**Background**

Builders of robots and machine tools need a brushless servo motor for single axes. It bolts by its flange straight to a machine or gearbox and holds its position when the power is off. The drive stands in a separate cabinet. We plan 3,000 motors a year.

**Goals**

- Give 8 N m continuously at 3,000 rpm (2.5 kW) and 20 N m at peak, on an aluminium plate of 400 x 400 x 12 mm in air of 40 °C.
- Turn smoothly at low speed.
- Hold at least 10 N m without current.
- Carry 860 N sideways, 22 mm ahead of the mounting face, or 540 N along the shaft.
- Bearings: 20,000 hours at 860 N and a mean 1,500 rpm.
- Let the brake be checked or changed without pulling a bearing.

**Constraints**

- Flange: 112 mm square, pilot 110 j6 and 3.5 mm high, four M8 screws on a 130 mm circle, put in from the motor's side with 15 mm washers.
- Shaft end: plain, 20 j6, reaching 47 mm beyond the mounting face, with an M6 end thread.
- Room: 290 mm behind the mounting face, 135 mm wide, 105 mm above the axis. Mass: 12 kg at most.
- Protection: IP64.
- Drive: 280 V, 10 A continuous, 25 A peak. It reads a two-pole resolver (7 V, 10 kHz), has a trip input for 150 °C PTC thermistors and switches a 24 V brake.
- Power cable: 7 to 13 mm thick, wired to screw terminals on site, leaving toward the rear. The signal cable has a 12-pin M23 plug.

The maker is an electric-motor works with machining, press, sheet-metal, winding, impregnation, balancing, paint and test departments. It buys castings, forgings, extrusions, mouldings, rubber and standard parts.

---

## What reaches the bearings and the iron

Distances run back from the mounting face. With bearing centres at 23 and 168 mm, 860 N at 22 mm ahead of the face puts 860 × 190 / 145 = 1,127 N on the front bearing and 267 N on the rear one. The peak torque of 20 N m passes through rotor core, stator seat, the housing's front joint and flange.

## Fitting torque, brake and resolver behind a 112 mm flange

1. **Order along the axis.** The winding lies between the bearings, with the brake and then the resolver behind. A brake between flange and winding could be changed only by pulling the front bearing. The rear bearing's hub reaches 5.5 mm inside the coil ends to save length. The body ends at 260 mm.

2. **Active size.** A 105 mm stator leaves 3.5 mm of wall under the housing's flat top. Its bore is 62 mm and its pack 86 mm long. On the 60.5 mm magnet circle, 8 N m needs a shear stress of 8 / (2π × 0.03025² × 0.086) = 16 kPa, and 20 N m needs 40 kPa. The air gap is 0.75 mm, of which the magnets' bandage takes 0.15.

3. **Winding.** Eighteen slots and six poles take nine full-pitch coils, with a winding factor of 1. Nine tooth coils would have shorter ends but a factor of 0.866, so they need 15 % more ampere-turns. The length limit allows the 21 mm coil ends. Each coil has 34 turns of 1.25 mm wire, so 8.3 A is 6.8 A/mm². Copper loss is 3 × 8.3² × 0.7 = 145 W.

4. **Smooth running.** Each pole is four magnets, stepped round by 5° a row. That is a quarter of the 20° slot pitch, so the cogging of the four rows largely cancels.

5. **Shell.** An extruded 6063-T6 housing is clamped between two die-cast A380 shields by four M4 x 160 screws. A barrel cast in one with the flange would need 1° of draft, or 2.4 mm a side over 140 mm, where only 3.5 mm of wall is to spare. A steel housing of this section would add about 2.2 kg and take the motor past 12 kg. The extrusion also brings fins, screw holes and corner channels with it.

6. **Mounting screws.** The channels are open behind the ears. Scallops let the M8 screws drop in, and the channel is 15.5 mm wide from there to the ear for their washers.

## Keeping a steel stator still in hot aluminium

7. **Shrink fit and pin.** The pack is 0.18 mm larger than its seat. At the limits only 0.118 mm is left, and aluminium outgrows steel by 105 × 11e-6 × 100 = 0.116 mm over 100 K, so the worst fit lets go near 120 °C. A 4 mm spring pin through the top wall enters a notch in the pack. Peak torque loads it with 20 / 0.0507 = 394 N. Its rated 11.24 kN is for double shear, so half of that counts here. The terminal box's gasket covers the pin.

## Shaft, bearings and rotor

8. **Bearings.** The front 6205 takes thrust both ways. Its inner ring sits between a shaft shoulder and a circlip, its outer ring between the shield and a keeper plate. With a rating of 14.8 kN its life is (14.8 / 1.127)³ × 10⁶ / 90,000 = 25,000 hours. The rear 6204 floats against a wave washer, since the housing outgrows the shaft when hot.

9. **Shaft.** It is C45, ground on its seats. At the root of the 20 mm end, 860 N × 25 mm gives 27 MPa in bending and 20 N m gives 13 MPa in torsion. Together that is about 35 MPa. The step is drawn sharp, but even a notch factor of 3 gives only 105 MPa, and C45 bears about 250 MPa in reversed bending.

10. **Rotor.** The bonded core is pressed on the shaft and keyed. At 3,000 rpm each 10.8 g magnet pulls outward with 0.0108 × 0.02875 × 314² = 31 N. On 456 mm² of glue that is 0.07 MPa, where a structural adhesive bears several, and glass tape secures it. An aluminium ring at each end is drilled for balance.

## Brake, resolver and connections

11. **Brake.** A bought 12 N m spring-applied brake, 80 mm across, bolts behind a 4 mm wall that parts it from the winding. Its own spacers set the 0.2 mm gap, and its disc slides on a square hub, so end play and heat don't change the gap.

12. **Resolver.** A size 21 unit sits in a hub on the brake housing. Its stator turns in the seat to be zeroed, then three clamps hold it.

13. **Cables.** Three phase leads, two brake leads and two thermistor leads rise through one grommet to a seven-pole strip in the terminal box. An M20 gland faces the rear. The signal socket on the rear cover is turned 20° away from the power cable. The resolver's leads run part way round the hub, so the cover comes off with its socket wired.

14. **Seals.** O-rings with 23 % squeeze close the round joints and flat gaskets the box. A lip seal runs on a ring of 420 stainless steel, still to be hardened outside the works, whose rim throws water off. The keeper screws are self-sealing.

## Making

- Shields, brake housing, cover, box and lid: die-cast A380, drafted 1 to 1.5° on most walls, with 0.4 mm left on most machined faces.
- Housing: extruded, sawn, bored and milled.
- Stator and rotor sheets: 0.5 mm electrical steel, stamped. At 172 of each per motor, that is over a million a year.
- Slot liners, wedges, barriers and coil sleeve: 0.3 mm PET laminate, die-cut and shaped hot.
- Shaft, shaft ring and balance rings: turned. The shaft's and the shaft ring's running surfaces are ground.
- Keeper: laser-cut S355. Resolver clamps: stamped 304.
- Bought: bearings, seal, O-rings, brake, resolver, magnets, terminal strip, gland, socket and fasteners.

## Assembly and service

1. Stack, insulate, wind, lace and varnish the stator. Shrink the housing on at 220 °C, and drive the pin when it is cold.
2. Press core and rings on the shaft, glue and bandage the magnets, balance.
3. Fit the rear bearing and brake hub, then keeper, front bearing and circlip. Add the front shield, keeper screws and shaft ring.
4. Guide the rotor into the stator with a fixture, because the magnets pull sideways.
5. Fit the rear shield, drawing the leads out through it, and the tie screws.
6. Fit brake, brake housing and resolver. Zero the resolver, then close the cover.
7. Fit and wire the box, then test.

To reach the brake, take off the cover, the resolver and the brake housing. To change it, also unsolder its two leads in the terminal box and draw the new ones through. Both bearings stay in place, and the resolver is zeroed again afterwards.

## Check against the brief

- **8 N m continuous:** to be tested. The winding is estimated at 130 °C with 250 W of losses.
- **20 N m peak, and smooth running:** to be tested.
- **Drive limits:** to be tested. Estimates are 8.3 A, 21 A at peak and 196 V of back-EMF.
- **Holding torque:** not shown hot. The brake is rated 12 N m against 10, but its grip at full heat is to be tested.
- **Shaft loads:** met for the side load, at 105 MPa with the notch against about 250. The thrust goes into the located front bearing, and its clamping is to be tested.
- **Bearing life:** met for fatigue, 25,000 hours. Grease life at this heat may be shorter, and is to be worked out from the bearing maker's data and tested.
- **Brake service:** met.
- **Room:** met by the body, 260 mm long, 121 wide and 95 above the axis. The signal plug stays open: its socket reaches 75 mm up, and a straight plug with its cable needs more than the 30 mm left. The socket must be moved or angled, unless the buyer lets the plug stand out.
- **Mass:** about 10 kg by estimate, to be weighed.
- **IP64:** to be tested.
- **Flange, shaft end and cables:** met, with 112 mm square, pilot 110 x 3.5, holes on 130, shaft end 20 x 47 with M6, and a gland for 7 to 13 mm. The pilot's lower limit is −9 µm, which leaves the lathe 22 µm. A limit of −10 µm would give it 23, but lies a micron below j6.
- **Resolver, trip input and 24 V brake:** met by the bought parts.
- **3,000 a year:** suits dies for the castings and sheets. Cost is not worked out.

The housing may reach 110 °C, too hot to touch. The warning label on its top therefore carries the hot-surface sign and the words "Hot surface. Do not touch.", and the manual must tell the machine's builder to guard the motor wherever hands can reach it. The model shows the labels without their print.

The box may reach 97 °C, which leaves the nitrile lid gasket little margin below its usual limit of 100 °C. Before release the gasket must change to silicone or FKM. The box's temperature is to be measured in the test at 8 N m.

Trade-offs I accept:
- Renewing the shaft seal means pulling the front shield.
- Rotor sheets have their own die, so the stator sheet's middle is scrap.

design.py (build123d, millimetres) builds the pieces and their assembly, and ends with product, the parts list, where each made piece names the folder of its shop programs. Its other words: bodies: what moves as one, the first standing still; joins: how the copies of a body hold; joints: a tree, each at 0 in the pose drawn; flexible: thin and springy; cables: drawn only; order: each copy with the way it comes from, and how far; show: about six seconds of the product at work; stands: false if it is held, hung or bolted down; mounted: what a wall, door or bench holds; in_place: wound, tied or threaded where it sits; yearly: how many are made in a year; spec: the ratings, loads, sizes and flows of such a product; drives: what moves each axis; tools: tool points with their payload; tolerances: datums, sizes and fits that matter, by piece. Part 1 of 3:

FILE: design.py
"""Brushless servo motor, frame 6: 8 N m at 3,000 rpm, with holding brake, resolver and terminal box.

Pieces on the motor's axis are built along their own z, which points to the rear, with their own y up.
Names that end in _Y are distances behind the mounting face."""

import math
from functools import cache

from build123d import *


# Castings and fits
STOCK = 0.4  # on cast faces that are machined
DRAFT = 1.5
LONG_DRAFT = 1
CAST_R = 1
LEAD_IN = 0.5
EDGE_BREAK = 0.3  # milled on the cut edges of the housing and both shields that a hand meets, and left undrawn
SPIGOT_PLAY = 0.1  # off the spigot under the rear cover, which centres nothing
CLOSE_PLAY = 0.01  # off the three spigots of the shields, which centre the rotor and the resolver
SPIGOT_L = 6
SPIGOT_WALL = 3
CORD = 1.5  # O-rings
GROOVE_W, GROOVE_DEPTH, GROOVE_AT = 2, 1.15, 2  # squeezes the cord by 23 %
GASKET_T, GASKET_FITTED = 1, 0.8  # under the lid, 50 Shore A; four bare feet of the lid stop it at 20 %
FOAM_T, STANDOFF_H, STANDOFF_D = 1.5, 1, 6.5  # closed-cell silicone foam under the box, whose four bare feet stop it at 33 %
PITCH = {2.5: 0.45, 3: 0.5, 4: 0.7, 6: 1}
CLEARANCE = {2.5: 2.9, 3: 3.4, 4: 4.5}
TAP_DRILL = {2.5: 2.05, 3: 2.5, 4: 3.3, 6: 5}
SCREW = 4  # M4 holds the shields, the keeper, the brake and its housing, the cover, the box and its lid
SMALL_SCREW = 2.5

# Flange, IEC 60072 FF130
FRAME = 112
AXIS_Z = FRAME / 2
PILOT_D, PILOT_H, RIM_D = 110, 3.5, 103
BOLT_CIRCLE, BOLT_HOLE = 130, 9
BOLT_X = BOLT_CIRCLE / 2 * math.cos(math.radians(45))
EAR_R = FRAME / 2 - BOLT_X
FLANGE_T, FLANGE_RING_D, FLANGE_FLATS = 13, 115.5, 111.6
POCKET_DEPTH, POCKET_R = 10, 4
DISH_D, DISH_Y = 97, 6
DISH_WALL = 3.5
COLLAR_D, COLLAR_BORE, COLLAR_Y = 49.5, 46, 3.5
HUB_D, REAR_HUB_D, RESOLVER_HUB_D = 60, 55, 58  # round the bearings and the resolver
RIB_T = 3
RELIEF_CIRCLE, RELIEF_W, RELIEF_DEPTH = 110.6, 4, 9  # pockets in the joint faces, which core out the thick corners
CORED_LEAD = (2.8, 5)
FRONT_RELIEFS, REAR_RELIEFS = ((37.5, 47),), ((25, 46.5), (58.5, 67))  # from and to, in degrees

# Front bearing 6205, its keeper, the seal and the shaft ring
FRONT_BEARING, FRONT_BEARING_Y = (25, 52, 15), 15.5
BALL_D = 7.94  # of both bearings, which have C3 play, are closed on both sides and are greased for 150 C
SEAL, SEAL_Y, SEAL_LIP_D = (30, 47, 7), 7, 42  # DIN 3760, its lip greased and toward the outside
RING_D, RING_Y, RING_T, RING_MOUTH_D, RING_MOUTH_L = 45, 2.5, 2.5, 28, 1.2
RING_GAP = 0.5
RING_GRIP = 0.03  # for a new seal, a puller on the ears draws the shield off, and the shield takes the ring along
RING_EDGE = 0.3
RING_ROOT = 0.8
RING_NOSE_D, RING_NOSE_L = 27.3, 3  # the lead-in of DIN 3760, which opens the seal's lip
KEEPER_CIRCLE, KEEPER_ANGLES = 78, (0, 90, 270)
KEEPER_HEAD_D, KEEPER_SCREW_Y, KEEPER_SCREW_L = 8.5, 9.5, 25
KEEPER_Y = FRONT_BEARING_Y + FRONT_BEARING[2]
KEEPER_D, KEEPER_BORE, KEEPER_T, KEEPER_BOSS_D = 68, 45, 4, 8.5
NIP = 0.25  # the bearing stands so far out of its seat, for the keeper to clamp even the narrowest of ISO 492

# Housing
HOUSING_L = 140
JOINT_Y = FLANGE_T + HOUSING_L
TOP_FLAT_X, TOP_RIB_X, TOP_EDGE_X, TOP_GROOVE = 30.5, 37, 44, 1
CHANNEL_D = 14
WASHER_WAY_D, WASHER_WAY_Y = 15.5, 52  # from the scallop to the ear, for an M8 screw ISO 4762 on a washer ISO 7092
LIP_X, LIP_Z = 53, 42
PAD_X, PAD_Z = 60.5, 19.5
FINS = ((58, 35), (59.5, 29))  # tip and height of each
FIN_TIP, FIN_ROOT = 2, 3
PROFILE_R = 0.5
SCALLOP_Y, SCALLOP_X, SCALLOP_R, SCALLOP_Z = 41, 39, 22, 41
NICK_Y, NICK_D = 103, 6  # in the uppermost fin of each side
NICK_Z = (FINS[0][1] + FINS[1][1]) / 2
EXTRUDED_BORE, FRONT_BORE, REAR_BORE, REAR_BORE_L = 103, 104, 105.5, 7.5
TIE_CIRCLE, TIE_ANGLE, TIE_L, TIE_THREAD = 114, 52.5, 160, 9.2
TIE_HOLE = 4.8  # ISO 273 coarse, as extruded

# Stator: 18 slots, nine coils over three slots each
STATOR_D, STATOR_BORE = 105, 62
STATOR_GRIP = 0.18  # shrunk in at 220 C, and pinned against turning in a hot housing
SHEET_T, SHEETS = 0.5, 172  # both packs are built to length under the press, within one sheet, whatever the count
STACK_GAP = 2.5  # between the pack and the rear spigot
STACK_L = SHEETS * SHEET_T
STACK_Y = JOINT_Y - SPIGOT_L - STACK_GAP - STACK_L  # against the housing's shoulder
STACK_END_Y = STACK_Y + STACK_L
PIN_D, PIN_L, PIN_WALL, PIN_CHAMFER, PIN_SLOT = 4, 6, 0.8, 0.75, 0.5  # spring pin ISO 8752, as fitted
PIN_X, PIN_Y, PIN_SUNK = 9.3, 136, 0.4  # upright behind a tooth, where the box's gasket seals it and the box keeps it in
PIN_Z, PIN_PLAY = FRAME / 2 - PIN_SUNK, 0.2  # its upper end, and its room in the notch
NOTCH_W, NOTCH_FLOOR, NOTCH_R = PIN_D + PIN_PLAY, PIN_Z - PIN_L - PIN_PLAY, 0.8
SLOTS, POLES = 18, 6
TOOTH_W, SLOT_DEPTH, SLOT_MOUTH, TOOTH_TIP = 5.5, 15, 2.5, 1.2
DMD_T = 0.3
LINER_OUT, WEDGE_LAP = 3, 5.5  # the creepage paths from the wire to the iron, at the slot's ends and along its mouth
SLOT_ANGLE = 360 / SLOTS
COIL_SPAN = 360 / POLES
WEDGE_X = STATOR_BORE / 2 + TOOTH_TIP
SLOT_X = STATOR_BORE / 2 + SLOT_DEPTH
FLANK = math.radians(SLOT_ANGLE / 2)
SLOT_CENTRE = (SLOT_X + TOOTH_W / 2) / (1 + math.sin(FLANK))  # of the round bottom, which touches both teeth
SLOT_R = SLOT_X - SLOT_CENTRE
WEDGE_CENTRE = (WEDGE_X - TOOTH_W / 2 - DMD_T) / (1 - math.sin(FLANK))  # of the wedge's round back, which touches both sides of the liner
COIL_STRAIGHT, COIL_R = 3.3, 3.6
COIL_END = (  # angle, radius, height, tilt, radial width, thickness: out over the yoke, across, and in again
    (0.6, 41.2, 5.8, 14, 10.5, 7.6),
    (5, 44, 10.2, 48, 6.8, 9.6),
    (12, 44, 14.4, 70, 6.8, 10.4),
    (21, 44, 15.8, 88, 6.8, 10.2),
    (30, 40.2, 15.5, 90, 7, 11),
    (39, 36.3, 15.8, 92, 6.8, 10.2),
    (47.5, 36.3, 14.4, 112, 6.8, 10.4),
    (54.5, 36.3, 10.2, 134, 6.8, 9.6),
    (59.2, 37.8, 5.8, 166, 9.6, 7.4),
)
COIL_START, NOSE, COIL_FINISH = COIL_END[3:6]
COIL_HEIGHT = 21
CROWN_Y = STACK_END_Y + COIL_HEIGHT
CROSSING = COIL_SPAN - SLOT_ANGLE / 2  # where a coil passes inside the next one, which is of another phase
BARRIER_R, BARRIER_ARC, BARRIER_FROM = 39.8, 24, 11
LACING_T, LACING_W, LACING_FROM, LACING_RADII = 0.2, 2, 5.5, (32.8, 47.5)
LINK_D, LINK_RADII, STAR_R = 2.4, (37.2, 39.7, 42.2), 34.7  # the wire in its glass sleeve, as thick as a phase's lead
SLEEVE_R, SLEEVE_L, SLEEVE_NOTCH, SLEEVE_NOTCH_L = 47.8, 26, 13, 8  # between the rear coil ends and the rear shield
SLEEVE_ARC, SLEEVE_TAIL = 352.5, 10  # the straight tail laps the start by 3.5
THERMISTOR_D, THERMISTOR_L, THERMISTOR_R = 3, 7, 41.5

# Rotor: six poles, each of four magnets, stepped round to skew them by a slot
AIR_GAP, MAGNET_T, MAGNET_ARC, MAGNET_ROWS, GLUE, BANDAGE_T = 0.75, 3, 45, 4, 0.02, 0.15
MAGNET_D = STATOR_BORE - 2 * AIR_GAP
CORE_D = MAGNET_D - 2 * MAGNET_T
CORE_BORE, CORE_GRIP = 30, 0.04
MAGNET_PITCH, MAGNET_GAP = STACK_L / MAGNET_ROWS, 0.2  # the rows go in between the balance rings of the shortest pack
MAGNET_L = MAGNET_PITCH - MAGNET_GAP
BALANCE_D, BALANCE_T, BALANCE_GRIP = 58, 6, 0.09  # 0.055 of the grip is left at 120 C
BALANCE_BORE = CORE_BORE + CORE_GRIP - BALANCE_GRIP
CORE_KEY, BRAKE_KEY = (8, 7, 80, 4, 3.3), (5, 5, 14, 3, 2.3)  # DIN 6885: width, height, length, depth in the shaft and in the hub
KEY_PLAY, KEY_EDGE = 0.1, 0.3

# Rear bearing 6204, inside the coil ends
REAR_BEARING, REAR_BEARING_Y = (20, 47, 14), 161
WAVE_D, WAVE_BORE, WAVE_T, WAVE_H = 46.6, 39.2, 0.6, 2.2  # 3.9 high when free
WAVE_Y = REAR_BEARING_Y + REAR_BEARING[2]

# Spring-applied brake, behind the rear shield's wall. Its own spacers set its gap, and its disc slides on the square hub,
# so that neither the shaft's end play nor the frame's growth reaches the gap.
BRAKE_Y, BRAKE_D, BRAKE_BORE, BRAKE_PLAY = 181, 80, 36, 0.06
BRAKE_MAGNET_L, BRAKE_ARMATURE_T, BRAKE_DISC_T, BRAKE_PLATE_T, BRAKE_GAP = 22, 3.5, 4.5, 2.8, 0.2
BRAKE_L = BRAKE_MAGNET_L + BRAKE_ARMATURE_T + BRAKE_GAP + BRAKE_DISC_T + BRAKE_PLATE_T
BRAKE_DISC_D, BRAKE_SPACER_D, BRAKE_NOTCH = 62, 6, 8.5
BRAKE_CIRCLE, BRAKE_ANGLES, BRAKE_SPACER_ANGLES, BRAKE_SCREW_L = 71, (30, 150, 270), (90, 210, 330), 30
BRAKE_SEAT_D, BRAKE_HUB_L, BRAKE_HUB_D, BRAKE_HUB_FLATS, BRAKE_HUB_PLAY = 16, 16, 32, 26, 0.06
BRAKE_CLIP_Y = BRAKE_Y + BRAKE_L
BRAKE_HUB_Y = BRAKE_CLIP_Y - BRAKE_HUB_L

# Resolver of size 21, with its rotary transformer
RESOLVER_D, RESOLVER_BORE, RESOLVER_L, RESOLVER_Y, RESOLVER_ROTOR_D = 52, 12, 27, 220, 33
RESOLVER_PLAY, RESOLVER_NIP = 0.04, 0.2  # it turns in its seat to be zeroed, and stands out of it for the clamps
CLAMP_Y = RESOLVER_Y + RESOLVER_L
CLAMP_CIRCLE, CLAMP_ANGLES, CLAMP_SCREW, CLAMP_THREAD, CLAMP_BOSS_D = 61, (30, 150, 270), 3, 8, 6.5
CLAMP_D, CLAMP_FLAT, CLAMP_T = 14, 4.2, 2
CIRCLIPS = {25: (23.9, 3, 4.4, 4.2), 20: (19, 2.6, 4, 3.6), 16: (15.2, 2.2, 3.7, 3)}  # DIN 471: groove, back, lug and gap
CIRCLIP_T, CIRCLIP_PLAY = {25: 1.2, 20: 1.2, 16: 1}, 0.1

# Shaft
SHAFT_D, SHAFT_L, SHOULDER_Y, SHAFT_CHAMFER = 20, 50, 3, 0.8
END_THREAD, END_THREAD_L, CENTRE_D = 6, 16, 8.5  # after DIN 332 D
SHAFT_COLLAR_D, BEARING_GRIP, HUB_GRIP, HUB_PLAY = 33, 0.005, 0.015, 0.02
NECK_D, FREE_D = 25, 19.5  # ahead of the rear bearing and behind it
TAIL_L, TAIL_PITCH, TAIL_RELIEF_D, TAIL_RELIEF_W, TAIL_CENTRE_D = 7.5, 1, 10.4, 2, 4
SHAFT_END_Y = SHOULDER_Y - SHAFT_L
TAIL_END_Y = CLAMP_Y + TAIL_L
CORE_SEAT_Y, NECK_Y, FREE_Y = STACK_Y - BALANCE_T, STACK_END_Y + BALANCE_T + 1, WAVE_Y + 4

# Rear shield, brake housing and cover
PLATE_T, PLATE_R = 12, 14
PLATE_POCKET_CIRCLE, PLATE_POCKET_W, PLATE_POCKETS, PLATE_WALL = 128, 8, ((39, 45.5),), 3.5
BARREL_D, WEB_BORE, WALL_T, BRAKE_RECESS = 105.5, 38, 4, 2
BRAKE_BOSS_D, BRAKE_THREAD = 8.5, 8.5
BRAKE_LEAD_AT = (0, 43)  # the hole for the brake's leads, which a dab of silicone shuts round them
SADDLE_W = 39
LEAD_WAY_D, LEAD_WAY_Y = 19, 165.5
BRAKE_HOUSING_Y, COVER_Y, BRAKE_ROOF = BRAKE_Y + BRAKE_RECESS, RESOLVER_Y, 3.5
GATE_PAD = (26, 53, 4)  # width, distance from the axis and height
COVER_D, COVER_BORE, COVER_L, COVER_WALL = 104, 98, 40, 3
LUG_CIRCLE, LUG_D, LUG_T, LUG_THREAD = 114, 9, 7, 11
BRAKE_LUG_ANGLE, COVER_LUG_ANGLE = 30, 45
SOCKET_TURN = 20  # away from the gland: 23 mm stay between a 13 mm power cable and a 28 mm plug
SOCKET_Y, SOCKET_Z, SOCKET_PAD_W, SOCKET_HOLE = 240, 56, 29, 20
SOCKET_FLANGE, SOCKET_FLANGE_T, SOCKET_HOLES, SOCKET_THREAD = 25, 3, 19.8, 5.8  # M23 square flange

# Terminal box and lid
BOX_Y, BOX_H = 153, 26
BOX_Z = FRAME / 2 + STANDOFF_H
FOOT, FOOT_T, FOOT_R = (88, 56), 2.5, 2
BOX, BOX_R = (83, 52), 3
BOX_WALL = 3.4  # at the floor
ENTRY_W, ENTRY_X = 25, 18.7
HOUSING_SCREW, SADDLE_SCREW, BASE_SCREW_L = (22, 136), (14.5, 169), 10  # x and y of the box's screws
BOX_GASKET_W = 60
GROMMET_HOLE, GROMMET_BORE, GROMMET_D, GROMMET_PANEL, GROMMET_LIP = 14, 10, 18, 1.5, 2
GLAND_D, GLAND_PITCH, GLAND_Z, GLAND_SEAT = 20, 1.5, 13.7, 0.8  # M20 entry, EN 60423
GLAND_RING_D, GLAND_RING_T = 24, 1.5  # seals the thread, and holds the hexagon's corners clear of the lid
STRIP_Y, STRIP_POLES, STRIP_PITCH, STRIP_W, STRIP_WIRE_Z = 139, 7, 8, 12, 3.4  # at the front wall, its clamps toward the gland, 28 mm away
POST_AT, POST_H, POST_D, POST_THREAD = (33.5, -7.5), 13, 6.5, 7
EARTH_AT, EARTH_H, EARTH_D, EARTH_THREAD = (28.5, 6), 12, 9, 8.5
LID, LID_R, LID_RIM, LID_H = (87, 55), 2, 3.5, 11
CROWN, CROWN_R, CROWN_DRAFT, CROWN_EDGE = (82, 50), 4, 15, 1.5
LID_WALL = 2.5
LID_SCREW, LID_NOTCH = (36.5, 21.5), 5.3
LID_BOSS_D, LID_THREAD = 12, 10.5  # the gasket passes inside the screws
BOSS_CORE_D, BOSS_CORE_L = 5.5, 11
LID_Z = BOX_Z + BOX_H + GASKET_FITTED
WASHER_T, SPRING_WASHER_T = 0.8, 0.5  # ISO 7089 and DIN 137, M4

# Labels, without their print
LABEL_T = 0.2
RATING_LABEL, RATING_Y = (36, 53), 75
WARNING_LABEL, WARNING_Y = (40, 14), 109  # printed with the hot-surface sign and "Hot surface. Do not touch."
LID_LABEL, LID_LABEL_AT = (12, 16), (29, 0)


def polar(diameter, angles):
    return [(diameter / 2 * math.cos(math.radians(a)), diameter / 2 * math.sin(math.radians(a))) for a in angles]


def mirrored(angle):
    return (angle, 180 - angle, 180 + angle, -angle)


def lean(height, angle=DRAFT):
    return height * math.tan(math.radians(angle))


BOLTS = polar(BOLT_CIRCLE, mirrored(45))
TIES = polar(TIE_CIRCLE, mirrored(TIE_ANGLE))
KEEPER_SCREWS = polar(KEEPER_CIRCLE, KEEPER_ANGLES)
BRAKE_SCREWS = polar(BRAKE_CIRCLE, BRAKE_ANGLES)
CLAMP_SCREWS = polar(CLAMP_CIRCLE, CLAMP_ANGLES)
BRAKE_SPACERS = polar(BRAKE_CIRCLE, BRAKE_SPACER_ANGLES)
BRAKE_LUGS, COVER_RIBS = mirrored(BRAKE_LUG_ANGLE), mirrored(COVER_LUG_ANGLE)
COVER_LUGS = [angle - SOCKET_TURN for angle in COVER_RIBS]
BRAKE_HOUSING_SCREWS, COVER_SCREWS, COVER_HOLES = (polar(LUG_CIRCLE, angles) for angles in (BRAKE_LUGS, COVER_RIBS, COVER_LUGS))
SOCKET_SCREWS = [(i * SOCKET_HOLES / 2, k * SOCKET_HOLES / 2) for i in (-1, 1) for k in (-1, 1)]
HOUSING_SCREWS, SADDLE_SCREWS = ([(i * x, y - BOX_Y) for i in (-1, 1)] for x, y in (HOUSING_SCREW, SADDLE_SCREW))
BASE_SCREWS = HOUSING_SCREWS + SADDLE_SCREWS
LID_SCREWS = [(i * LID_SCREW[0], k * LID_SCREW[1]) for i in (-1, 1) for k in (-1, 1)]
LEAD_WAY = (0, LEAD_WAY_Y - BOX_Y)
STRIP_SCREWS = [(i * POST_AT[0], POST_AT[1]) for i in (-1, 1)]
UP = (Align.CENTER, Align.CENTER, Align.MIN)
DOWN = (Align.CENTER, Align.CENTER, Align.MAX)


def outline(points, plane=Plane.XY):
    """A polygon; a third number rounds that corner."""
    with BuildSketch(plane) as sketch:
        Polygon(*[p[:2] for p in points], align=None)
        for x, y, radius in (p for p in points if len(p) > 2):
            fillet(sketch.vertices().sort_by_distance((x, y, 0))[0], radius)
    return sketch.sketch


def half_section(*points):
    """Radius and z, to be revolved about z."""
    return outline(points, Plane.XZ)


def walls(part):
    return part.faces().filter_by(lambda f: abs(f.normal_at().Z) < 0.01)


def boss(d, floor, top, angle, radius):
    """Cast with draft, and blended into the floor that it stands on."""
    root = d / 2 + lean(top - floor, angle)
    with BuildPart() as part:
        revolve(half_section((0, floor - 0.5), (root + radius, floor - 0.5), (root + radius, floor), (root, floor, radius), (d / 2, top), (0, top)), Axis.Z)
    return part.part


def blind_thread(d, length):
    """A tapped hole from z = 0 down, drilled two pitches further with a 140 degree point."""
    drill, depth = TAP_DRILL[d] / 2, length + 2 * PITCH[d]
    with BuildPart() as hole:
        revolve(half_section((0, 1), (d / 2, 1), (d / 2, -length), (drill, -length), (drill, -depth), (0, -depth - lean(drill, 20))), Axis.Z)
    return hole.part


def spigot_cut(bore, face, way, reach, play=SPIGOT_PLAY):
    """What the lathe takes off round a spigot with its O-ring groove; it stands on z = face and points along way."""
    r, end = (bore - play) / 2, SPIGOT_L
    floor, inside = bore / 2 - GROOVE_DEPTH, bore / 2 - SPIGOT_WALL - 1
    points = [(reach, 0), (r, 0), (r, GROOVE_AT), (floor, GROOVE_AT), (floor, GROOVE_AT + GROOVE_W), (r, GROOVE_AT + GROOVE_W), (r, end - LEAD_IN), (r - LEAD_IN, end), (inside, end), (inside, end + 1), (reach, end + 1)]
    return half_section(*[(x, face + way * z) for x, z in points])


def under_box(origin_y):
    """The seat of the terminal box, on a piece whose z = 0 lies at origin_y."""
    return Plane((0, FRAME / 2, BOX_Y - origin_y), x_dir=(-1, 0, 0), z_dir=(0, 1, 0))


def reliefs(arcs, z, circle=RELIEF_CIRCLE, width=RELIEF_W):
    """Curved pockets in all four corners."""
    with BuildSketch(Plane.XY.offset(z)) as pockets:
        for start, end in arcs:
            for middle in mirrored((start + end) / 2):
                SlotArc(Edge.make_circle(circle / 2, start_angle=middle - (end - start) / 2, end_angle=middle + (end - start) / 2), width)
    return pockets.sketch


# ---------------------------------------------------------------- front shield: z = 0 is the mounting face


@cache
def front_shield_casting():
    parting, tip = FLANGE_T + STOCK, FLANGE_T + SPIGOT_L + STOCK
    floor, hub_end = DISH_Y + DISH_WALL, KEEPER_Y - NIP + STOCK
    pilot, spigot, room = PILOT_D / 2 + STOCK, FRONT_BORE / 2 + STOCK, FRONT_BORE / 2 - SPIGOT_WALL
    with BuildPart() as shield:
        # ring and ears, with the V-shaped pockets between them
        with BuildSketch(Plane.XY.offset(parting)) as face:
            Circle(FLANGE_RING_D / 2)
            Rectangle(FLANGE_FLATS, FLANGE_FLATS, mode=Mode.INTERSECT)
            with PolarLocations(0, 2, 45, 180):
                SlotCenterToCenter(BOLT_CIRCLE, 2 * EAR_R)
            fillet(face.vertices().filter_by(lambda v: max(abs(v.X), abs(v.Y)) < FRAME / 2 - EAR_R / 2), POCKET_R)
        extrude(amount=-(FLANGE_T + 2 * STOCK))
        # the square web that closes the housing
        with BuildSketch(Plane.XY.offset(parting)):
            RectangleRounded(FLANGE_FLATS, FLANGE_FLATS, EAR_R + 1)
        extrude(amount=POCKET_DEPTH - parting)
        draft(walls(shield), Plane((0, 0, parting), z_dir=(0, 0, -1)), LONG_DRAFT)
        # pilot and spigot
        revolve(half_section((0, 0), (pilot, 0), (pilot - lean(PILOT_H), -PILOT_H - STOCK), (0, -PILOT_H - STOCK)), Axis.Z)
        revolve(half_section((0, parting), (spigot, parting), (spigot - lean(SPIGOT_L), tip), (0, tip)), Axis.Z)
        # the dish with its collar, and the room behind it
        revolve(half_section((0, -PILOT_H - 1), (RIM_D / 2 + lean(1, 17.5), -PILOT_H - 1), (DISH_D / 2, DISH_Y, 2), (COLLAR_D / 2 + 0.4, DISH_Y, CAST_R), (COLLAR_D / 2, COLLAR_Y, 0.5), (0, COLLAR_Y)), Axis.Z, mode=Mode.SUBTRACT)
        revolve(half_section((0, floor), (room - lean(tip - floor, 3), floor, CAST_R), (room, tip), (0, tip)), Axis.Z, mode=Mode.SUBTRACT)
        # bearing hub, screw bosses and ribs
        add(boss(HUB_D, floor, hub_end, DRAFT, 1.5))
        with Locations(*KEEPER_SCREWS):
            add(boss(KEEPER_BOSS_D, floor, hub_end, DRAFT, 2))
        with BuildSketch(Plane.XY.offset(floor - 1)):
            with PolarLocations((HUB_D / 2 + room) / 2, 8):
                Rectangle(room - HUB_D / 2 + 1, RIB_T + 1)
        extrude(amount=tip - floor - 2, taper=3)
        # cored: the ears, the bores, the bolt holes, the counterbores, and leads for the tie screws
        extrude(reliefs(FRONT_RELIEFS, parting), amount=RELIEF_DEPTH, dir=(0, 0, -1), taper=4, mode=Mode.SUBTRACT)
        bearing, seal, lip = FRONT_BEARING[1] / 2 - STOCK, SEAL[1] / 2 - STOCK, SEAL_LIP_D / 2 - STOCK
        step, recess = FRONT_BEARING_Y + STOCK, RING_Y + RING_T + RING_GAP - STOCK
        revolve(half_section((0, 0), (COLLAR_BORE / 2 - STOCK + 0.1, 0), (COLLAR_BORE / 2 - STOCK - 0.1, recess), (lip - 0.1, recess), (lip, SEAL_Y + STOCK), (seal - lean(step - SEAL_Y), SEAL_Y + STOCK), (seal, step), (bearing - lean(hub_end - step), step), (bearing, hub_end), (0, hub_end)), Axis.Z, mode=Mode.SUBTRACT)
        with Locations(*[(x, y, -STOCK) for x, y in BOLTS]):
            Cone(BOLT_HOLE / 2 - STOCK, BOLT_HOLE / 2 - 2 * STOCK, FLANGE_T + 2 * STOCK, align=UP, mode=Mode.SUBTRACT)
        with Locations(*[(x, y, KEEPER_SCREW_Y - STOCK) for x, y in KEEPER_SCREWS]):
            Cone(KEEPER_HEAD_D / 2 - 0.3, KEEPER_HEAD_D / 2 - 0.6, DISH_WALL, align=DOWN, mode=Mode.SUBTRACT)
        with Locations(*[(x, y, parting) for x, y in TIES]):
            Cone(CORED_LEAD[0] / 2 - lean(CORED_LEAD[1], 3), CORED_LEAD[0] / 2, CORED_LEAD[1], align=DOWN, mode=Mode.SUBTRACT)
    return shield.part


def make_front_shield():
    hub_end, recess, reach = KEEPER_Y - NIP, RING_Y + RING_T + RING_GAP, FRAME * 0.7
    pilot, bearing, seal, lip = PILOT_D / 2, FRONT_BEARING[1] / 2, SEAL[1] / 2, SEAL_LIP_D / 2
    with BuildPart() as shield:
        add(front_shield_casting())
        revolve(half_section((reach, 0), (pilot, 0), (pilot, LEAD_IN - PILOT_H), (pilot - LEAD_IN, -PILOT_H), (0, -PILOT_H), (0, -PILOT_H - 1), (reach, -PILOT_H - 1)), Axis.Z, mode=Mode.SUBTRACT)
        revolve(spigot_cut(FRONT_BORE, FLANGE_T, 1, reach, CLOSE_PLAY), Axis.Z, mode=Mode.SUBTRACT)
        revolve(half_section((0, 0), (COLLAR_BORE / 2, 0), (COLLAR_BORE / 2, recess), (lip, recess), (lip, SEAL_Y), (seal, SEAL_Y), (seal, FRONT_BEARING_Y - LEAD_IN), (seal + LEAD_IN, FRONT_BEARING_Y), (bearing, FRONT_BEARING_Y), (bearing, hub_end - LEAD_IN), (bearing + LEAD_IN, hub_end), (reach, hub_end), (reach, hub_end + 1), (0, hub_end + 1)), Axis.Z, mode=Mode.SUBTRACT)
        with Locations(*BOLTS):
            Cylinder(BOLT_HOLE / 2, FLANGE_T, align=UP, mode=Mode.SUBTRACT)
            Cone(BOLT_HOLE / 2 + LEAD_IN, BOLT_HOLE / 2, LEAD_IN, align=UP, mode=Mode.SUBTRACT)
        with Locations(*KEEPER_SCREWS):
            Cylinder(CLEARANCE[SCREW] / 2, KEEPER_Y, align=UP, mode=Mode.SUBTRACT)
            Cylinder(KEEPER_HEAD_D / 2, KEEPER_SCREW_Y, align=UP, mode=Mode.SUBTRACT)
        with Locations(*[(x, y, FLANGE_T) for x, y in TIES]):
            add(blind_thread(SCREW, TIE_THREAD), mode=Mode.SUBTRACT)
    return shield.part


# ---------------------------------------------------------------- housing: z = 0 is its front end


@cache
def housing_profile():
    top, r = FRAME / 2, PROFILE_R
    quarter = [(0, 0), (0, top), (TOP_FLAT_X, top, 2 * r), (TOP_FLAT_X + TOP_GROOVE, top - TOP_GROOVE, 2 * r), (TOP_RIB_X - r, top - TOP_GROOVE, r), (TOP_RIB_X, top, r), (TOP_EDGE_X, top, 2 * r), (TOP_EDGE_X, LIP_Z), (LIP_X, LIP_Z, r)]
    for x, z in FINS:
        quarter += [(LIP_X, z + FIN_ROOT / 2, 2 * r), (x, z + FIN_TIP / 2, r), (x, z - FIN_TIP / 2, r), (LIP_X, z - FIN_ROOT / 2, 2 * r)]
    quarter += [(LIP_X, PAD_Z, 2 * r), (PAD_X, PAD_Z, r), (PAD_X, 0)]
    with BuildSketch() as profile:
        add(outline(quarter))
        with Locations(BOLTS[0]):
            Circle(CHANNEL_D / 2, mode=Mode.SUBTRACT)
        fillet(profile.vertices().filter_by(lambda v: abs(math.dist((v.X, v.Y), BOLTS[0]) - CHANNEL_D / 2) < 0.01), r)
        mirror(about=Plane.YZ)
        mirror(about=Plane.XZ)
        Circle(EXTRUDED_BORE / 2, mode=Mode.SUBTRACT)
        with Locations(*TIES):
            Circle(TIE_HOLE / 2, mode=Mode.SUBTRACT)
    return profile.sketch


def make_housing():
    front, seat, rear, stop, step = FRONT_BORE / 2, STATOR_D / 2, REAR_BORE / 2, STACK_Y - FLANGE_T, HOUSING_L - REAR_BORE_L
    with BuildPart() as housing:
        extrude(housing_profile(), amount=HOUSING_L, dir=(0, 0, 1))
        revolve(half_section((0, 0), (front + LEAD_IN, 0), (front, LEAD_IN), (front, stop), (seat, stop), (seat, step - LEAD_IN), (rear, step), (rear, HOUSING_L - LEAD_IN), (rear + LEAD_IN, HOUSING_L), (0, HOUSING_L)), Axis.Z, mode=Mode.SUBTRACT)
        # scallops, through which the mounting screws are dropped into the channels
        for side in (1, -1):
            with BuildSketch(Plane((0, side * SCALLOP_Z, SCALLOP_Y - FLANGE_T), x_dir=(1, 0, 0), z_dir=(0, side, 0))):
                with GridLocations(2 * (SCALLOP_X + SCALLOP_R), 0, 2, 1):
                    Circle(SCALLOP_R)
            extrude(amount=FRAME / 2, mode=Mode.SUBTRACT)
        with Locations(*BOLTS):
            Cylinder(WASHER_WAY_D / 2, WASHER_WAY_Y - FLANGE_T, align=UP, mode=Mode.SUBTRACT)
        with Locations(Plane((0, NICK_Z, NICK_Y - FLANGE_T), x_dir=(1, 0, 0), z_dir=(0, 1, 0))), GridLocations(2 * FINS[0][0], 0, 2, 1):
            Cylinder(NICK_D / 2, FRAME / 2, align=UP, mode=Mode.SUBTRACT)
        with Locations(under_box(FLANGE_T)):
            with Locations(*HOUSING_SCREWS):
                Cylinder(SCREW / 2, FRAME / 6, align=DOWN, mode=Mode.SUBTRACT)
            with Locations((PIN_X, PIN_Y - BOX_Y)):
                Cylinder(PIN_D / 2, FRAME / 6, align=DOWN, mode=Mode.SUBTRACT)
    return housing.part


# ---------------------------------------------------------------- rear shield: z = 0 bears on the housing


def lugs(z, angles):
    with BuildSketch(Plane.XY.offset(z)) as sketch:
        for angle in angles:
            with PolarLocations(LUG_CIRCLE / 2 - LUG_D / 2, 1, angle):
                SlotCenterToCenter(LUG_D, LUG_D + 1)
    return sketch.sketch


def hanging_boss(d, floor, end, angle, radius):
    """A boss that points toward -z."""
    return boss(d, -floor, -end, angle, radius).mirror(Plane.XY)


def mouth_cut():
    """What the lathe takes off a cup: its joint face on z = 0, and the seat for a spigot."""
    bore, depth = COVER_BORE / 2, SPIGOT_L + 1
    return half_section((0, -1), (FRAME, -1), (FRAME, 0), (bore + LEAD_IN, 0), (bore, LEAD_IN), (bore, depth), (bore - 1, depth + 1), (0, depth + 1))


REAR_HUB_END = REAR_BEARING_Y - JOINT_Y - 1


@cache
def rear_shield_casting():
    face, brake, hub_end = BRAKE_HOUSING_Y - JOINT_Y, BRAKE_Y - JOINT_Y, REAR_HUB_END - STOCK
    spigot, room, tip, wall = REAR_BORE / 2 + STOCK, REAR_BORE / 2 - SPIGOT_WALL, -SPIGOT_L - STOCK, brake - WALL_T
    seat, inner, top = COVER_BORE / 2 + STOCK, COVER_BORE / 2 - SPIGOT_WALL, face + SPIGOT_L + STOCK
    with BuildPart() as shield:
        # square plate, its corners cored from behind
        with BuildSketch(Plane.XY.offset(-STOCK)):
            RectangleRounded(FRAME, FRAME, PLATE_R)
        extrude(amount=PLATE_T + STOCK, taper=DRAFT)
        extrude(reliefs(PLATE_POCKETS, PLATE_T, PLATE_POCKET_CIRCLE, PLATE_POCKET_W), amount=PLATE_T - PLATE_WALL, dir=(0, 0, -1), taper=4, mode=Mode.SUBTRACT)
        # barrel round the coil ends, with a spigot at each end
        barrel = BARREL_D / 2 - lean(face - PLATE_T, LONG_DRAFT)
        revolve(half_section((0, tip), (spigot - lean(SPIGOT_L), tip), (spigot, -STOCK), (BARREL_D / 2, 0), (BARREL_D / 2, PLATE_T), (barrel, face + STOCK), (seat, face + STOCK), (seat - lean(SPIGOT_L), top), (0, top)), Axis.Z)
        # saddle under the terminal box, and ribs for the screws of the brake housing
        saddle = BOX_Y + FOOT[1] / 2 - JOINT_Y + STOCK
        with BuildSketch(Plane.XY.offset(-STOCK)):
            with Locations((0, PAD_Z)):
                RectangleRounded(SADDLE_W + 1, FRAME / 2 + 1 - PAD_Z, CAST_R, align=(Align.CENTER, Align.MIN))
        extrude(amount=saddle, taper=LONG_DRAFT)
        extrude(lugs(PLATE_T - 1, BRAKE_LUGS), amount=face + STOCK - PLATE_T + 1, taper=LONG_DRAFT)
        # cored from the front: the plate's corners, and the holes for the tie screws
        extrude(reliefs(REAR_RELIEFS, -STOCK), amount=RELIEF_DEPTH, dir=(0, 0, 1), taper=4, mode=Mode.SUBTRACT)
        with Locations(*[(x, y, -STOCK) for x, y in TIES]):
            Cone(CLEARANCE[SCREW] / 2 + lean(PLATE_T + STOCK, 2), CLEARANCE[SCREW] / 2, PLATE_T + STOCK, align=UP, mode=Mode.SUBTRACT)
        # the wall that parts the winding from the brake, with the bearing's hub and the bosses for the brake's screws
        revolve(half_section((0, tip), (room, tip), (room - lean(wall - tip, LONG_DRAFT), wall, 1.5), (0, wall)), Axis.Z, mode=Mode.SUBTRACT)
        recess = BRAKE_D / 2 - STOCK
        revolve(half_section((0, brake + STOCK), (recess - 0.2, brake + STOCK), (recess, face), (inner - lean(SPIGOT_L, 4), face, CAST_R), (inner, top), (0, top)), Axis.Z, mode=Mode.SUBTRACT)
        add(hanging_boss(REAR_HUB_D, wall, hub_end, DRAFT, CAST_R))
        with Locations(*BRAKE_SCREWS):
            add(hanging_boss(BRAKE_BOSS_D, wall, brake - BRAKE_THREAD, 3, CAST_R))
        bearing, web, floor = REAR_BEARING[1] / 2 - STOCK, WEB_BORE / 2 - STOCK, WAVE_Y + WAVE_H - JOINT_Y - STOCK
        revolve(half_section((0, hub_end), (bearing, hub_end), (bearing - lean(floor - hub_end), floor), (web, floor), (web - 0.2, brake + STOCK), (0, brake + STOCK)), Axis.Z, mode=Mode.SUBTRACT)
    return shield.part


def make_rear_shield():
    face, brake, floor, reach = BRAKE_HOUSING_Y - JOINT_Y, BRAKE_Y - JOINT_Y, WAVE_Y + WAVE_H - JOINT_Y, FRAME * 0.7
    bearing, web, recess, hub = REAR_BEARING[1] / 2, WEB_BORE / 2, BRAKE_D / 2, REAR_HUB_D / 2 + 1
    saddle = under_box(JOINT_Y)
    with BuildPart() as shield:
        add(rear_shield_casting())
        revolve(spigot_cut(REAR_BORE, 0, -1, reach, CLOSE_PLAY), Axis.Z, mode=Mode.SUBTRACT)
        revolve(spigot_cut(COVER_BORE, face, 1, reach, CLOSE_PLAY), Axis.Z, mode=Mode.SUBTRACT)
        revolve(half_section((0, 0), (hub, 0), (hub, REAR_HUB_END), (bearing + LEAD_IN, REAR_HUB_END), (bearing, REAR_HUB_END + LEAD_IN), (bearing, floor), (web, floor), (web, brake), (recess, brake), (recess, face - LEAD_IN), (recess + LEAD_IN, face), (0, face)), Axis.Z, mode=Mode.SUBTRACT)
        with Locations(*[(x, y, brake) for x, y in BRAKE_SCREWS]):
            Cylinder(SCREW / 2, BRAKE_THREAD, align=DOWN, mode=Mode.SUBTRACT)
        with Locations((*BRAKE_LEAD_AT, brake - WALL_T - 1)):
            Cylinder(CLEARANCE[SCREW] / 2, WALL_T + 2 * BRAKE_RECESS + 1, align=UP, mode=Mode.SUBTRACT)
        with Locations(*[(x, y, face) for x, y in BRAKE_HOUSING_SCREWS]):
            add(blind_thread(SCREW, LUG_THREAD), mode=Mode.SUBTRACT)
        # the saddle is faced, opened for the leads and tapped for the box
        with Locations(saddle):
            Box(FRAME, FRAME, 2, align=UP, mode=Mode.SUBTRACT)
            with Locations(*SADDLE_SCREWS):
                Cylinder(SCREW / 2, FRAME / 6, align=DOWN, mode=Mode.SUBTRACT)
            with Locations(LEAD_WAY):
                Cylinder(LEAD_WAY_D / 2, FRAME / 6, align=DOWN, mode=Mode.SUBTRACT)
    return shield.part


# ---------------------------------------------------------------- brake housing: z = 0 bears on the rear shield


@cache
def brake_housing_casting():
    face, hub_end = COVER_Y - BRAKE_HOUSING_Y, CLAMP_Y - RESOLVER_NIP - BRAKE_HOUSING_Y + STOCK
    outer, room, roof = BARREL_D / 2 - lean(BRAKE_HOUSING_Y - JOINT_Y - PLATE_T, LONG_DRAFT), COVER_BORE / 2 - STOCK, face - BRAKE_ROOF
    seat, inner, top = COVER_BORE / 2 + STOCK, COVER_BORE / 2 - SPIGOT_WALL, face + SPIGOT_L + STOCK
    with BuildPart() as housing:
        # cup with a spigot for the cover, its own lugs, ribs for the cover's screws, and a pad for the gate
        revolve(half_section((0, -STOCK), (outer, -STOCK), (outer - lean(face, LONG_DRAFT), face + STOCK), (seat, face + STOCK), (seat - lean(SPIGOT_L), top), (0, top)), Axis.Z)
        extrude(lugs(-STOCK, BRAKE_LUGS), amount=LUG_T + STOCK, taper=DRAFT)
        extrude(lugs(-STOCK, COVER_RIBS), amount=face + 2 * STOCK, taper=LONG_DRAFT)
        with BuildSketch(Plane.XY.offset(-STOCK)):
            RectangleRounded(GATE_PAD[0], GATE_PAD[1] + STOCK, CAST_R, align=(Align.CENTER, Align.MAX))
        extrude(amount=GATE_PAD[2] + STOCK, taper=DRAFT)
        # the brake's room, and the resolver's hub on its roof
        revolve(half_section((0, -STOCK), (room, -STOCK), (room - lean(roof, DRAFT), roof, 2), (0, roof)), Axis.Z, mode=Mode.SUBTRACT)
        revolve(half_section((0, face), (inner - lean(SPIGOT_L, 4), face, CAST_R), (inner, top), (0, top)), Axis.Z, mode=Mode.SUBTRACT)
        add(boss(RESOLVER_HUB_D, face, hub_end, LONG_DRAFT, CAST_R))
        with Locations(*CLAMP_SCREWS):
            add(boss(CLAMP_BOSS_D, face, hub_end, LONG_DRAFT, 0.8))
        resolver, web, floor = RESOLVER_D / 2 - STOCK, WEB_BORE / 2, face + STOCK
        revolve(half_section((0, roof), (web + lean(floor - roof, 3), roof), (web, floor), (resolver - lean(hub_end - floor, LONG_DRAFT), floor), (resolver, hub_end), (0, hub_end)), Axis.Z, mode=Mode.SUBTRACT)
    return housing.part


def make_brake_housing():
    face, hub_end, resolver, reach = COVER_Y - BRAKE_HOUSING_Y, CLAMP_Y - RESOLVER_NIP - BRAKE_HOUSING_Y, RESOLVER_D / 2, FRAME * 0.7
    with BuildPart() as housing:
        add(brake_housing_casting())
        revolve(mouth_cut(), Axis.Z, mode=Mode.SUBTRACT)
        revolve(spigot_cut(COVER_BORE, face, 1, reach), Axis.Z, mode=Mode.SUBTRACT)
        revolve(half_section((0, face), (resolver, face), (resolver, hub_end - LEAD_IN), (resolver + LEAD_IN, hub_end), (reach, hub_end), (reach, hub_end + 1), (0, hub_end + 1)), Axis.Z, mode=Mode.SUBTRACT)
        split(bisect_by=Plane.XZ.offset(GATE_PAD[1]), keep=Keep.BOTTOM)
        with Locations(*BRAKE_HOUSING_SCREWS):
            Cylinder(CLEARANCE[SCREW] / 2, LUG_T, align=UP, mode=Mode.SUBTRACT)
        with Locations(*[(x, y, face) for x, y in COVER_SCREWS]):
            add(blind_thread(SCREW, LUG_THREAD), mode=Mode.SUBTRACT)
        with Locations(*[(x, y, hub_end) for x, y in CLAMP_SCREWS]):
            add(blind_thread(CLAMP_SCREW, CLAMP_THREAD), mode=Mode.SUBTRACT)
    return housing.part


# ---------------------------------------------------------------- rear cover: z = 0 bears on the brake housing, y points to the socket


@cache
def rear_cover_casting():
    outer, inner, roof = COVER_D / 2, COVER_BORE / 2 - STOCK, COVER_L - COVER_WALL
    with BuildPart() as cover:
        revolve(half_section((0, -STOCK), (outer, -STOCK), (outer - lean(COVER_L, LONG_DRAFT), COVER_L, 5), (0, COVER_L)), Axis.Z)
        extrude(lugs(-STOCK, COVER_LUGS), amount=LUG_T + STOCK, taper=DRAFT)
        with BuildSketch(Plane.XY.offset(-STOCK)):  # pad for the signal socket
            with Locations((0, PAD_Z)):
                RectangleRounded(SOCKET_PAD_W + 1, SOCKET_Z + 1 - PAD_Z, CAST_R, align=(Align.CENTER, Align.MIN))
        extrude(amount=SOCKET_Y - COVER_Y + SOCKET_PAD_W / 2 + STOCK, taper=LONG_DRAFT)
        revolve(half_section((0, -STOCK), (inner, -STOCK), (inner - lean(roof, DRAFT), roof, 2), (0, roof)), Axis.Z, mode=Mode.SUBTRACT)
    return cover.part


def make_rear_cover():
    pad = Plane((0, SOCKET_Z, SOCKET_Y - COVER_Y), x_dir=(-1, 0, 0), z_dir=(0, 1, 0))
    with BuildPart() as cover:
        add(rear_cover_casting())
        revolve(mouth_cut(), Axis.Z, mode=Mode.SUBTRACT)
        with Locations(*COVER_HOLES):
            Cylinder(CLEARANCE[SCREW] / 2, LUG_T, align=UP, mode=Mode.SUBTRACT)
        with Locations(pad):
            Box(FRAME, FRAME, 2, align=UP, mode=Mode.SUBTRACT)
            Cylinder(SOCKET_HOLE / 2, SOCKET_HOLE / 2, align=DOWN, mode=Mode.SUBTRACT)
            with Locations(*SOCKET_SCREWS):
                add(blind_thread(SMALL_SCREW, SOCKET_THREAD), mode=Mode.SUBTRACT)
    return cover.part


# ---------------------------------------------------------------- terminal box and lid: z = 0 is the underside


def box_room(grow, boss_d):
    """The inside of the box, less the four corner bosses."""
    with BuildSketch() as room:
        Rectangle(BOX[0] - 2 * BOX_WALL + 2 * grow, BOX[1] - 2 * BOX_WALL + 2 * grow)
        with Locations(*[(x + math.copysign(boss_d / 2, x), y + math.copysign(boss_d / 2, y)) for x, y in LID_SCREWS]):
            RectangleRounded(2 * boss_d, 2 * boss_d, boss_d / 2, mode=Mode.SUBTRACT)
        fillet(room.vertices().filter_by(lambda v: abs(v.X) > LID_SCREW[0] + 0.1 or abs(v.Y) > LID_SCREW[1] + 0.1), CAST_R)
    return room.sketch


@cache
def terminal_box_casting():
    top = BOX_H + STOCK
    with BuildPart() as box:
        # walls with six pads for cable entries, on a foot
        with BuildSketch():
            RectangleRounded(*BOX, BOX_R)
            RectangleRounded(FOOT[0], ENTRY_W, CAST_R)
            with GridLocations(2 * ENTRY_X, 0, 2, 1):
                RectangleRounded(ENTRY_W, FOOT[1], CAST_R)
        extrude(amount=top)
        with BuildSketch():
            RectangleRounded(*FOOT, FOOT_R)
        extrude(amount=FOOT_T)
        draft(walls(box), Plane.XY, LONG_DRAFT)
        with BuildPart(mode=Mode.SUBTRACT) as room:
            extrude(box_room(0, LID_BOSS_D).moved(Location((0, 0, FOOT_T))), amount=top)
            draft(walls(room), Plane.XY.offset(FOOT_T), -DRAFT)
            fillet(room.faces().sort_by(Axis.Z)[0].edges(), 0.8)
        # posts for the terminal strip and the earth screw, and feet round the box's own screws
        with BuildSketch(Plane.XY.offset(POST_H)):
            for x, y in STRIP_SCREWS:
                with Locations((x + math.copysign(POST_D / 4, x), y)):
                    RectangleRounded(1.5 * POST_D, POST_D, POST_D / 3)
        extrude(amount=POST_H - FOOT_T / 2, dir=(0, 0, -1), taper=-2)
        with Locations(EARTH_AT):
            add(boss(EARTH_D, FOOT_T, EARTH_H, 3, CAST_R))
        with Locations(*BASE_SCREWS):
            Cone(STANDOFF_D / 2 - lean(STANDOFF_H, 5), STANDOFF_D / 2, STANDOFF_H, align=DOWN)
        # the corner bosses are cored from both ends
        with Locations(*LID_SCREWS):
            Cone(BOSS_CORE_D / 2, BOSS_CORE_D / 2 - lean(BOSS_CORE_L, 3), BOSS_CORE_L, align=UP, mode=Mode.SUBTRACT)
        with Locations(*[(x, y, top) for x, y in LID_SCREWS]):
            Cone(CORED_LEAD[0] / 2 - lean(LID_THREAD), CORED_LEAD[0] / 2, LID_THREAD, align=DOWN, mode=Mode.SUBTRACT)
        # the floor is thinned round the grommet's hole
        with Locations(LEAD_WAY):
            Cone(GROMMET_HOLE / 2, GROMMET_HOLE / 2 + lean(FOOT_T, 3), FOOT_T, align=UP, mode=Mode.SUBTRACT)
        with Locations((*LEAD_WAY, GROMMET_PANEL)):
            Cone(GROMMET_D / 2, LEAD_WAY_D / 2, FOOT_T - GROMMET_PANEL, align=UP, mode=Mode.SUBTRACT)
    return box.part


def make_terminal_box():
    entry = Plane((-ENTRY_X, FOOT[1] / 2 - GLAND_SEAT, GLAND_Z), x_dir=(-1, 0, 0), z_dir=(0, 1, 0))
    with BuildPart() as box:
        add(terminal_box_casting())
        split(bisect_by=Plane.XY.offset(BOX_H), keep=Keep.BOTTOM)
        with Locations(*[(x, y, BOX_H) for x, y in LID_SCREWS]):
            add(blind_thread(SCREW, LID_THREAD), mode=Mode.SUBTRACT)
        with Locations(*[(x, y, POST_H) for x, y in STRIP_SCREWS]):
            add(blind_thread(SMALL_SCREW, POST_THREAD), mode=Mode.SUBTRACT)
        with Locations((*EARTH_AT, EARTH_H)):
            add(blind_thread(SCREW, EARTH_THREAD), mode=Mode.SUBTRACT)
        with Locations(*[(x, y, FOOT_T) for x, y in BASE_SCREWS]):
            Cylinder(CLEARANCE[SCREW] / 2, FOOT_T + STANDOFF_H, align=DOWN, mode=Mode.SUBTRACT)
        # the rear wall is faced and tapped for the gland
        with Locations(entry):
            Box(2 * FRAME, FRAME, 2, align=UP, mode=Mode.SUBTRACT)
            Cylinder(GLAND_D / 2, 2 * BOX_WALL, align=DOWN, mode=Mode.SUBTRACT)
    return box.part


def crown(inset, z):
    """The lid's raised middle at height z, notched round the four screws."""
    with BuildSketch(Plane.XY.offset(z)) as sketch:
        Rectangle(CROWN[0] - 2 * inset, 2 * (LID_SCREW[1] - LID_NOTCH - inset))
        Rectangle(2 * (LID_SCREW[0] - LID_NOTCH - inset), CROWN[1] - 2 * inset)
        fillet(sketch.vertices(), CROWN_R)
    return sketch.sketch


@cache
def lid_casting():
    with BuildPart() as lid:
        with BuildSketch():
            RectangleRounded(*LID, LID_R)
        extrude(amount=LID_RIM, taper=2 * DRAFT)
        fillet(lid.faces().sort_by(Axis.Z)[-1].edges(), 0.6)
        with BuildPart() as raised:
            extrude(crown(0, LID_RIM), amount=LID_H - LID_RIM)
            draft(walls(raised), Plane.XY.offset(LID_RIM), CROWN_DRAFT)
            fillet(raised.faces().sort_by(Axis.Z)[-1].edges(), CROWN_EDGE)
        fillet(lid.faces().filter_by(Plane.XY).sort_by(Axis.Z)[1].inner_wires()[0].edges(), 0.6)
        with BuildPart(mode=Mode.SUBTRACT) as room:
            extrude(crown(LID_WALL, 0), amount=LID_H - LID_WALL)
            draft(walls(room), Plane.XY, CROWN_DRAFT)
            fillet(room.faces().sort_by(Axis.Z)[-1].edges(), CAST_R)
        with Locations(*LID_SCREWS):
            Cone(CLEARANCE[SCREW] / 2, CLEARANCE[SCREW] / 2 + lean(LID_RIM, 2), LID_RIM, align=UP, mode=Mode.SUBTRACT)
            # feet, which the screws draw down on the box's bare rim
            Cone(STANDOFF_D / 2 - lean(GASKET_FITTED, 5), STANDOFF_D / 2, GASKET_FITTED, align=DOWN)
            Cone(CLEARANCE[SCREW] / 2 + lean(GASKET_FITTED, 3), CLEARANCE[SCREW] / 2, GASKET_FITTED, align=DOWN, mode=Mode.SUBTRACT)
    return lid.part


def make_lid():
    return lid_casting()

def make_lid_gasket():
    with BuildPart() as gasket:
        with BuildSketch():
            RectangleRounded(LID[0] - 1, LID[1] - 0.5, LID_R)
            add(box_room(0.6, LID_BOSS_D + 1), mode=Mode.SUBTRACT)
            with Locations(*LID_SCREWS):
                Circle(STANDOFF_D / 2 + 0.2, mode=Mode.SUBTRACT)
        extrude(amount=GASKET_T)
    return gasket.part


def make_box_gasket():
    with BuildPart() as gasket:
        with BuildSketch():
            with Locations((0, 1 - FOOT[1] / 2)):
                RectangleRounded(BOX_GASKET_W, FOOT[1] / 2 + PLATE_T - 1, FOOT_R, align=(Align.CENTER, Align.MIN))
            RectangleRounded(SADDLE_W + 4, FOOT[1] - 1, FOOT_R)
            with Locations(LEAD_WAY):
                Circle(LEAD_WAY_D / 2, mode=Mode.SUBTRACT)
            with Locations(*HOUSING_SCREWS):
                Circle(STANDOFF_D / 2 + 0.2, mode=Mode.SUBTRACT)
            with Locations((0, SADDLE_SCREWS[0][1])):
                SlotCenterToCenter(2 * SADDLE_SCREW[0], STANDOFF_D + 0.4, mode=Mode.SUBTRACT)
        extrude(amount=FOAM_T)
    return gasket.part


def label(size):
    with BuildPart() as film:
        with BuildSketch():
            RectangleRounded(*size, 1.5)
        extrude(amount=LABEL_T)
    return film.part


def make_rating_label():
    return label(RATING_LABEL)


def make_warning_label():
    return label(WARNING_LABEL)


def make_lid_label():
    return label(LID_LABEL)


# ---------------------------------------------------------------- stator


def slot_half_width(x, inset=0):
    """Between teeth with parallel flanks, at x from the axis."""
    return x * math.tan(FLANK) - (TOOTH_W / 2 + inset) / math.cos(FLANK)


def pear(cut, inset=0, centre=SLOT_CENTRE):
    """The slot from x = cut to a round end about that centre."""
    r, half = centre * math.sin(FLANK) - TOOTH_W / 2 - inset, slot_half_width(cut, inset)
    x, y = centre - r * math.sin(FLANK), r * math.cos(FLANK)
    with BuildSketch() as sketch:
        with BuildLine():
            Polyline((x, y), (cut, half), (cut, -half), (x, -y))
            ThreePointArc((x, -y), (centre + math.copysign(r, centre - cut), 0), (x, y))
        make_face()
    return sketch.sketch


def stator_slot():
    with BuildSketch() as slot:
        add(pear(WEDGE_X))
        with Locations((WEDGE_X, 0)):
            Rectangle(4 * TOOTH_TIP, SLOT_MOUTH)
    return slot.sketch


def stator_notch():
    """In the rim, behind a tooth; it lines up the sheets on the stacking tool, and takes the stator pin. The sheet's x points up in the motor."""
    with BuildSketch() as notch:
        with Locations((NOTCH_FLOOR, PIN_X)):
            RectangleRounded(NOTCH_W, NOTCH_W, NOTCH_R, align=(Align.MIN, Align.CENTER))
    return notch.sketch


def make_stator_lamination():
    with BuildPart() as sheet:
        with BuildSketch():
            Circle((STATOR_D + STATOR_GRIP) / 2)
            Circle(STATOR_BORE / 2, mode=Mode.SUBTRACT)
            add(stator_notch(), mode=Mode.SUBTRACT)
            slot = stator_slot()
            with PolarLocations(0, SLOTS):
                add(slot, mode=Mode.SUBTRACT)
        extrude(amount=SHEET_T)
    return sheet.part


def make_slot_liner():
    with BuildPart() as liner:
        with BuildSketch():
            add(pear(WEDGE_X))
            add(pear(WEDGE_X - DMD_T, DMD_T), mode=Mode.SUBTRACT)
        extrude(amount=STACK_L + 2 * LINER_OUT)
    return liner.part


def make_slot_wedge():
    """A U whose back shuts the slot's mouth, with its legs inside the liner."""
    far = WEDGE_X + WEDGE_LAP
    with BuildPart() as wedge:
        with BuildSketch():
            add(pear(far, DMD_T, WEDGE_CENTRE))
            add(pear(far + DMD_T, 2 * DMD_T, WEDGE_CENTRE), mode=Mode.SUBTRACT)
        extrude(amount=STACK_L + 2 * LINER_OUT)
    return wedge.part


def make_phase_barrier():
    """Stands between two coil ends where they cross."""
    # its lower edge, which is tucked down to the liners, is left off
    height = COIL_HEIGHT - BARRIER_FROM
    with BuildPart() as barrier:
        revolve(half_section((BARRIER_R, 0), (BARRIER_R + DMD_T, 0), (BARRIER_R + DMD_T, height), (BARRIER_R, height)), Axis.Z, BARRIER_ARC)
    return barrier.part


def lacing(top):
    """Round both coil ends of a crossing and their barrier; z = 0 is the end of the pack."""
    (inner, outer), t = LACING_RADII, LACING_T
    with BuildPart() as loop:
        with BuildSketch(Plane.XZ):
            with Locations(((inner + outer) / 2, (LACING_FROM + top) / 2)):
                RectangleRounded(outer - inner + 2 * t, top - LACING_FROM + 2 * t, 2 + t)
                RectangleRounded(outer - inner, top - LACING_FROM, 2, mode=Mode.SUBTRACT)
        extrude(amount=LACING_W / 2, both=True)
    return loop.part


def make_coil_sleeve():
    """The notch on +y passes the leads."""
    r = SLEEVE_R
    with BuildPart() as sleeve:
        with BuildSketch():
            with BuildLine():
                arcs = [CenterArc((0, 0), radius, 0, SLEEVE_ARC) for radius in (r, r + DMD_T)]
                for end in (0, 1):
                    Line(arcs[0] @ end, arcs[1] @ end)
            make_face()
            with PolarLocations(r, 1, SLEEVE_ARC):
                Rectangle(DMD_T, SLEEVE_TAIL, align=Align.MIN)
        extrude(amount=SLEEVE_L)
        with BuildSketch(Plane.XZ.offset(-r / 2)):
            with Locations((0, SLEEVE_L)):
                Rectangle(SLEEVE_NOTCH, 2 * SLEEVE_NOTCH_L)
        extrude(amount=-r, mode=Mode.SUBTRACT)
    return sleeve.part


def bundle_plane(angle, radius, height, tilt):
    turn, tip = math.radians(angle), math.radians(tilt)
    out = Vector(math.cos(turn), math.sin(turn), 0)
    return Plane(out * radius + Vector(0, 0, STACK_L / 2 + height), x_dir=out, z_dir=(-out.Y * math.sin(tip), out.X * math.sin(tip), math.cos(tip)))


@cache
def make_coil():
    """z = 0 is the middle of the stack."""
    near, far, straight = WEDGE_X + 2 * DMD_T, SLOT_X - 3 * DMD_T, STACK_L / 2 + COIL_STRAIGHT
    inner, outer = slot_half_width(near, 2.5 * DMD_T), slot_half_width(far, 2.5 * DMD_T)

    def bundle(plane, x0, x1, y0, y1, r0, r1):
        return outline([(x0, -y0, r0), (x1, -y1, r1), (x1, y1, r1), (x0, y0, r0)], plane)

    with BuildSketch() as leg:
        add(pear(WEDGE_X + WEDGE_LAP, DMD_T))
        add(pear(WEDGE_X + WEDGE_LAP + DMD_T, 2 * DMD_T, WEDGE_CENTRE))
    roots = [bundle(bundle_plane(angle, 0, COIL_STRAIGHT, tilt), near, far, inner, outer, 1.5, COIL_R) for angle, tilt in ((0, 0), (COIL_SPAN, 180))]
    with BuildPart() as coil:
        loft([roots[0], *[bundle(bundle_plane(*row[:4]), -row[4] / 2, row[4] / 2, row[5] / 2, row[5] / 2, 2.8, 2.8) for row in COIL_END], roots[1]])
        for angle in (0, COIL_SPAN):
            extrude(leg.sketch.rotate(Axis.Z, angle), amount=straight, dir=(0, 0, 1))
        mirror(about=Plane.XY)
    return coil.part


def make_sensed_coil():
    """The first coil of each phase: the wires of its rear end are parted round a thermistor."""
    with BuildPart() as coil:
        add(make_coil())
        with Locations((*polar(2 * THERMISTOR_R, [NOSE[0]])[0], STACK_L / 2 + COIL_HEIGHT - THERMISTOR_L)):
            Cylinder(THERMISTOR_D / 2, THERMISTOR_L + 1, align=UP, mode=Mode.SUBTRACT)
    return coil.part


def make_thermistor():
    with BuildPart() as bead:
        Cylinder(THERMISTOR_D / 2 - GLUE, THERMISTOR_L, align=UP)
        fillet(bead.edges().filter_by(GeomType.CIRCLE), 0.6)
    return bead.part


# ---------------------------------------------------------------- rotor

FRONT_CLIP_Y = FRONT_BEARING_Y - CIRCLIP_T[FRONT_BEARING[0]]
CIRCLIP_GROOVES = ((FRONT_BEARING[0], FRONT_CLIP_Y - CIRCLIP_PLAY), (REAR_BEARING[0], WAVE_Y), (BRAKE_SEAT_D, BRAKE_CLIP_Y))
KEYWAYS = ((CORE_BORE, STACK_Y + STACK_L / 2, CORE_KEY), (BRAKE_SEAT_D, BRAKE_HUB_Y + BRAKE_HUB_L / 2, BRAKE_KEY))
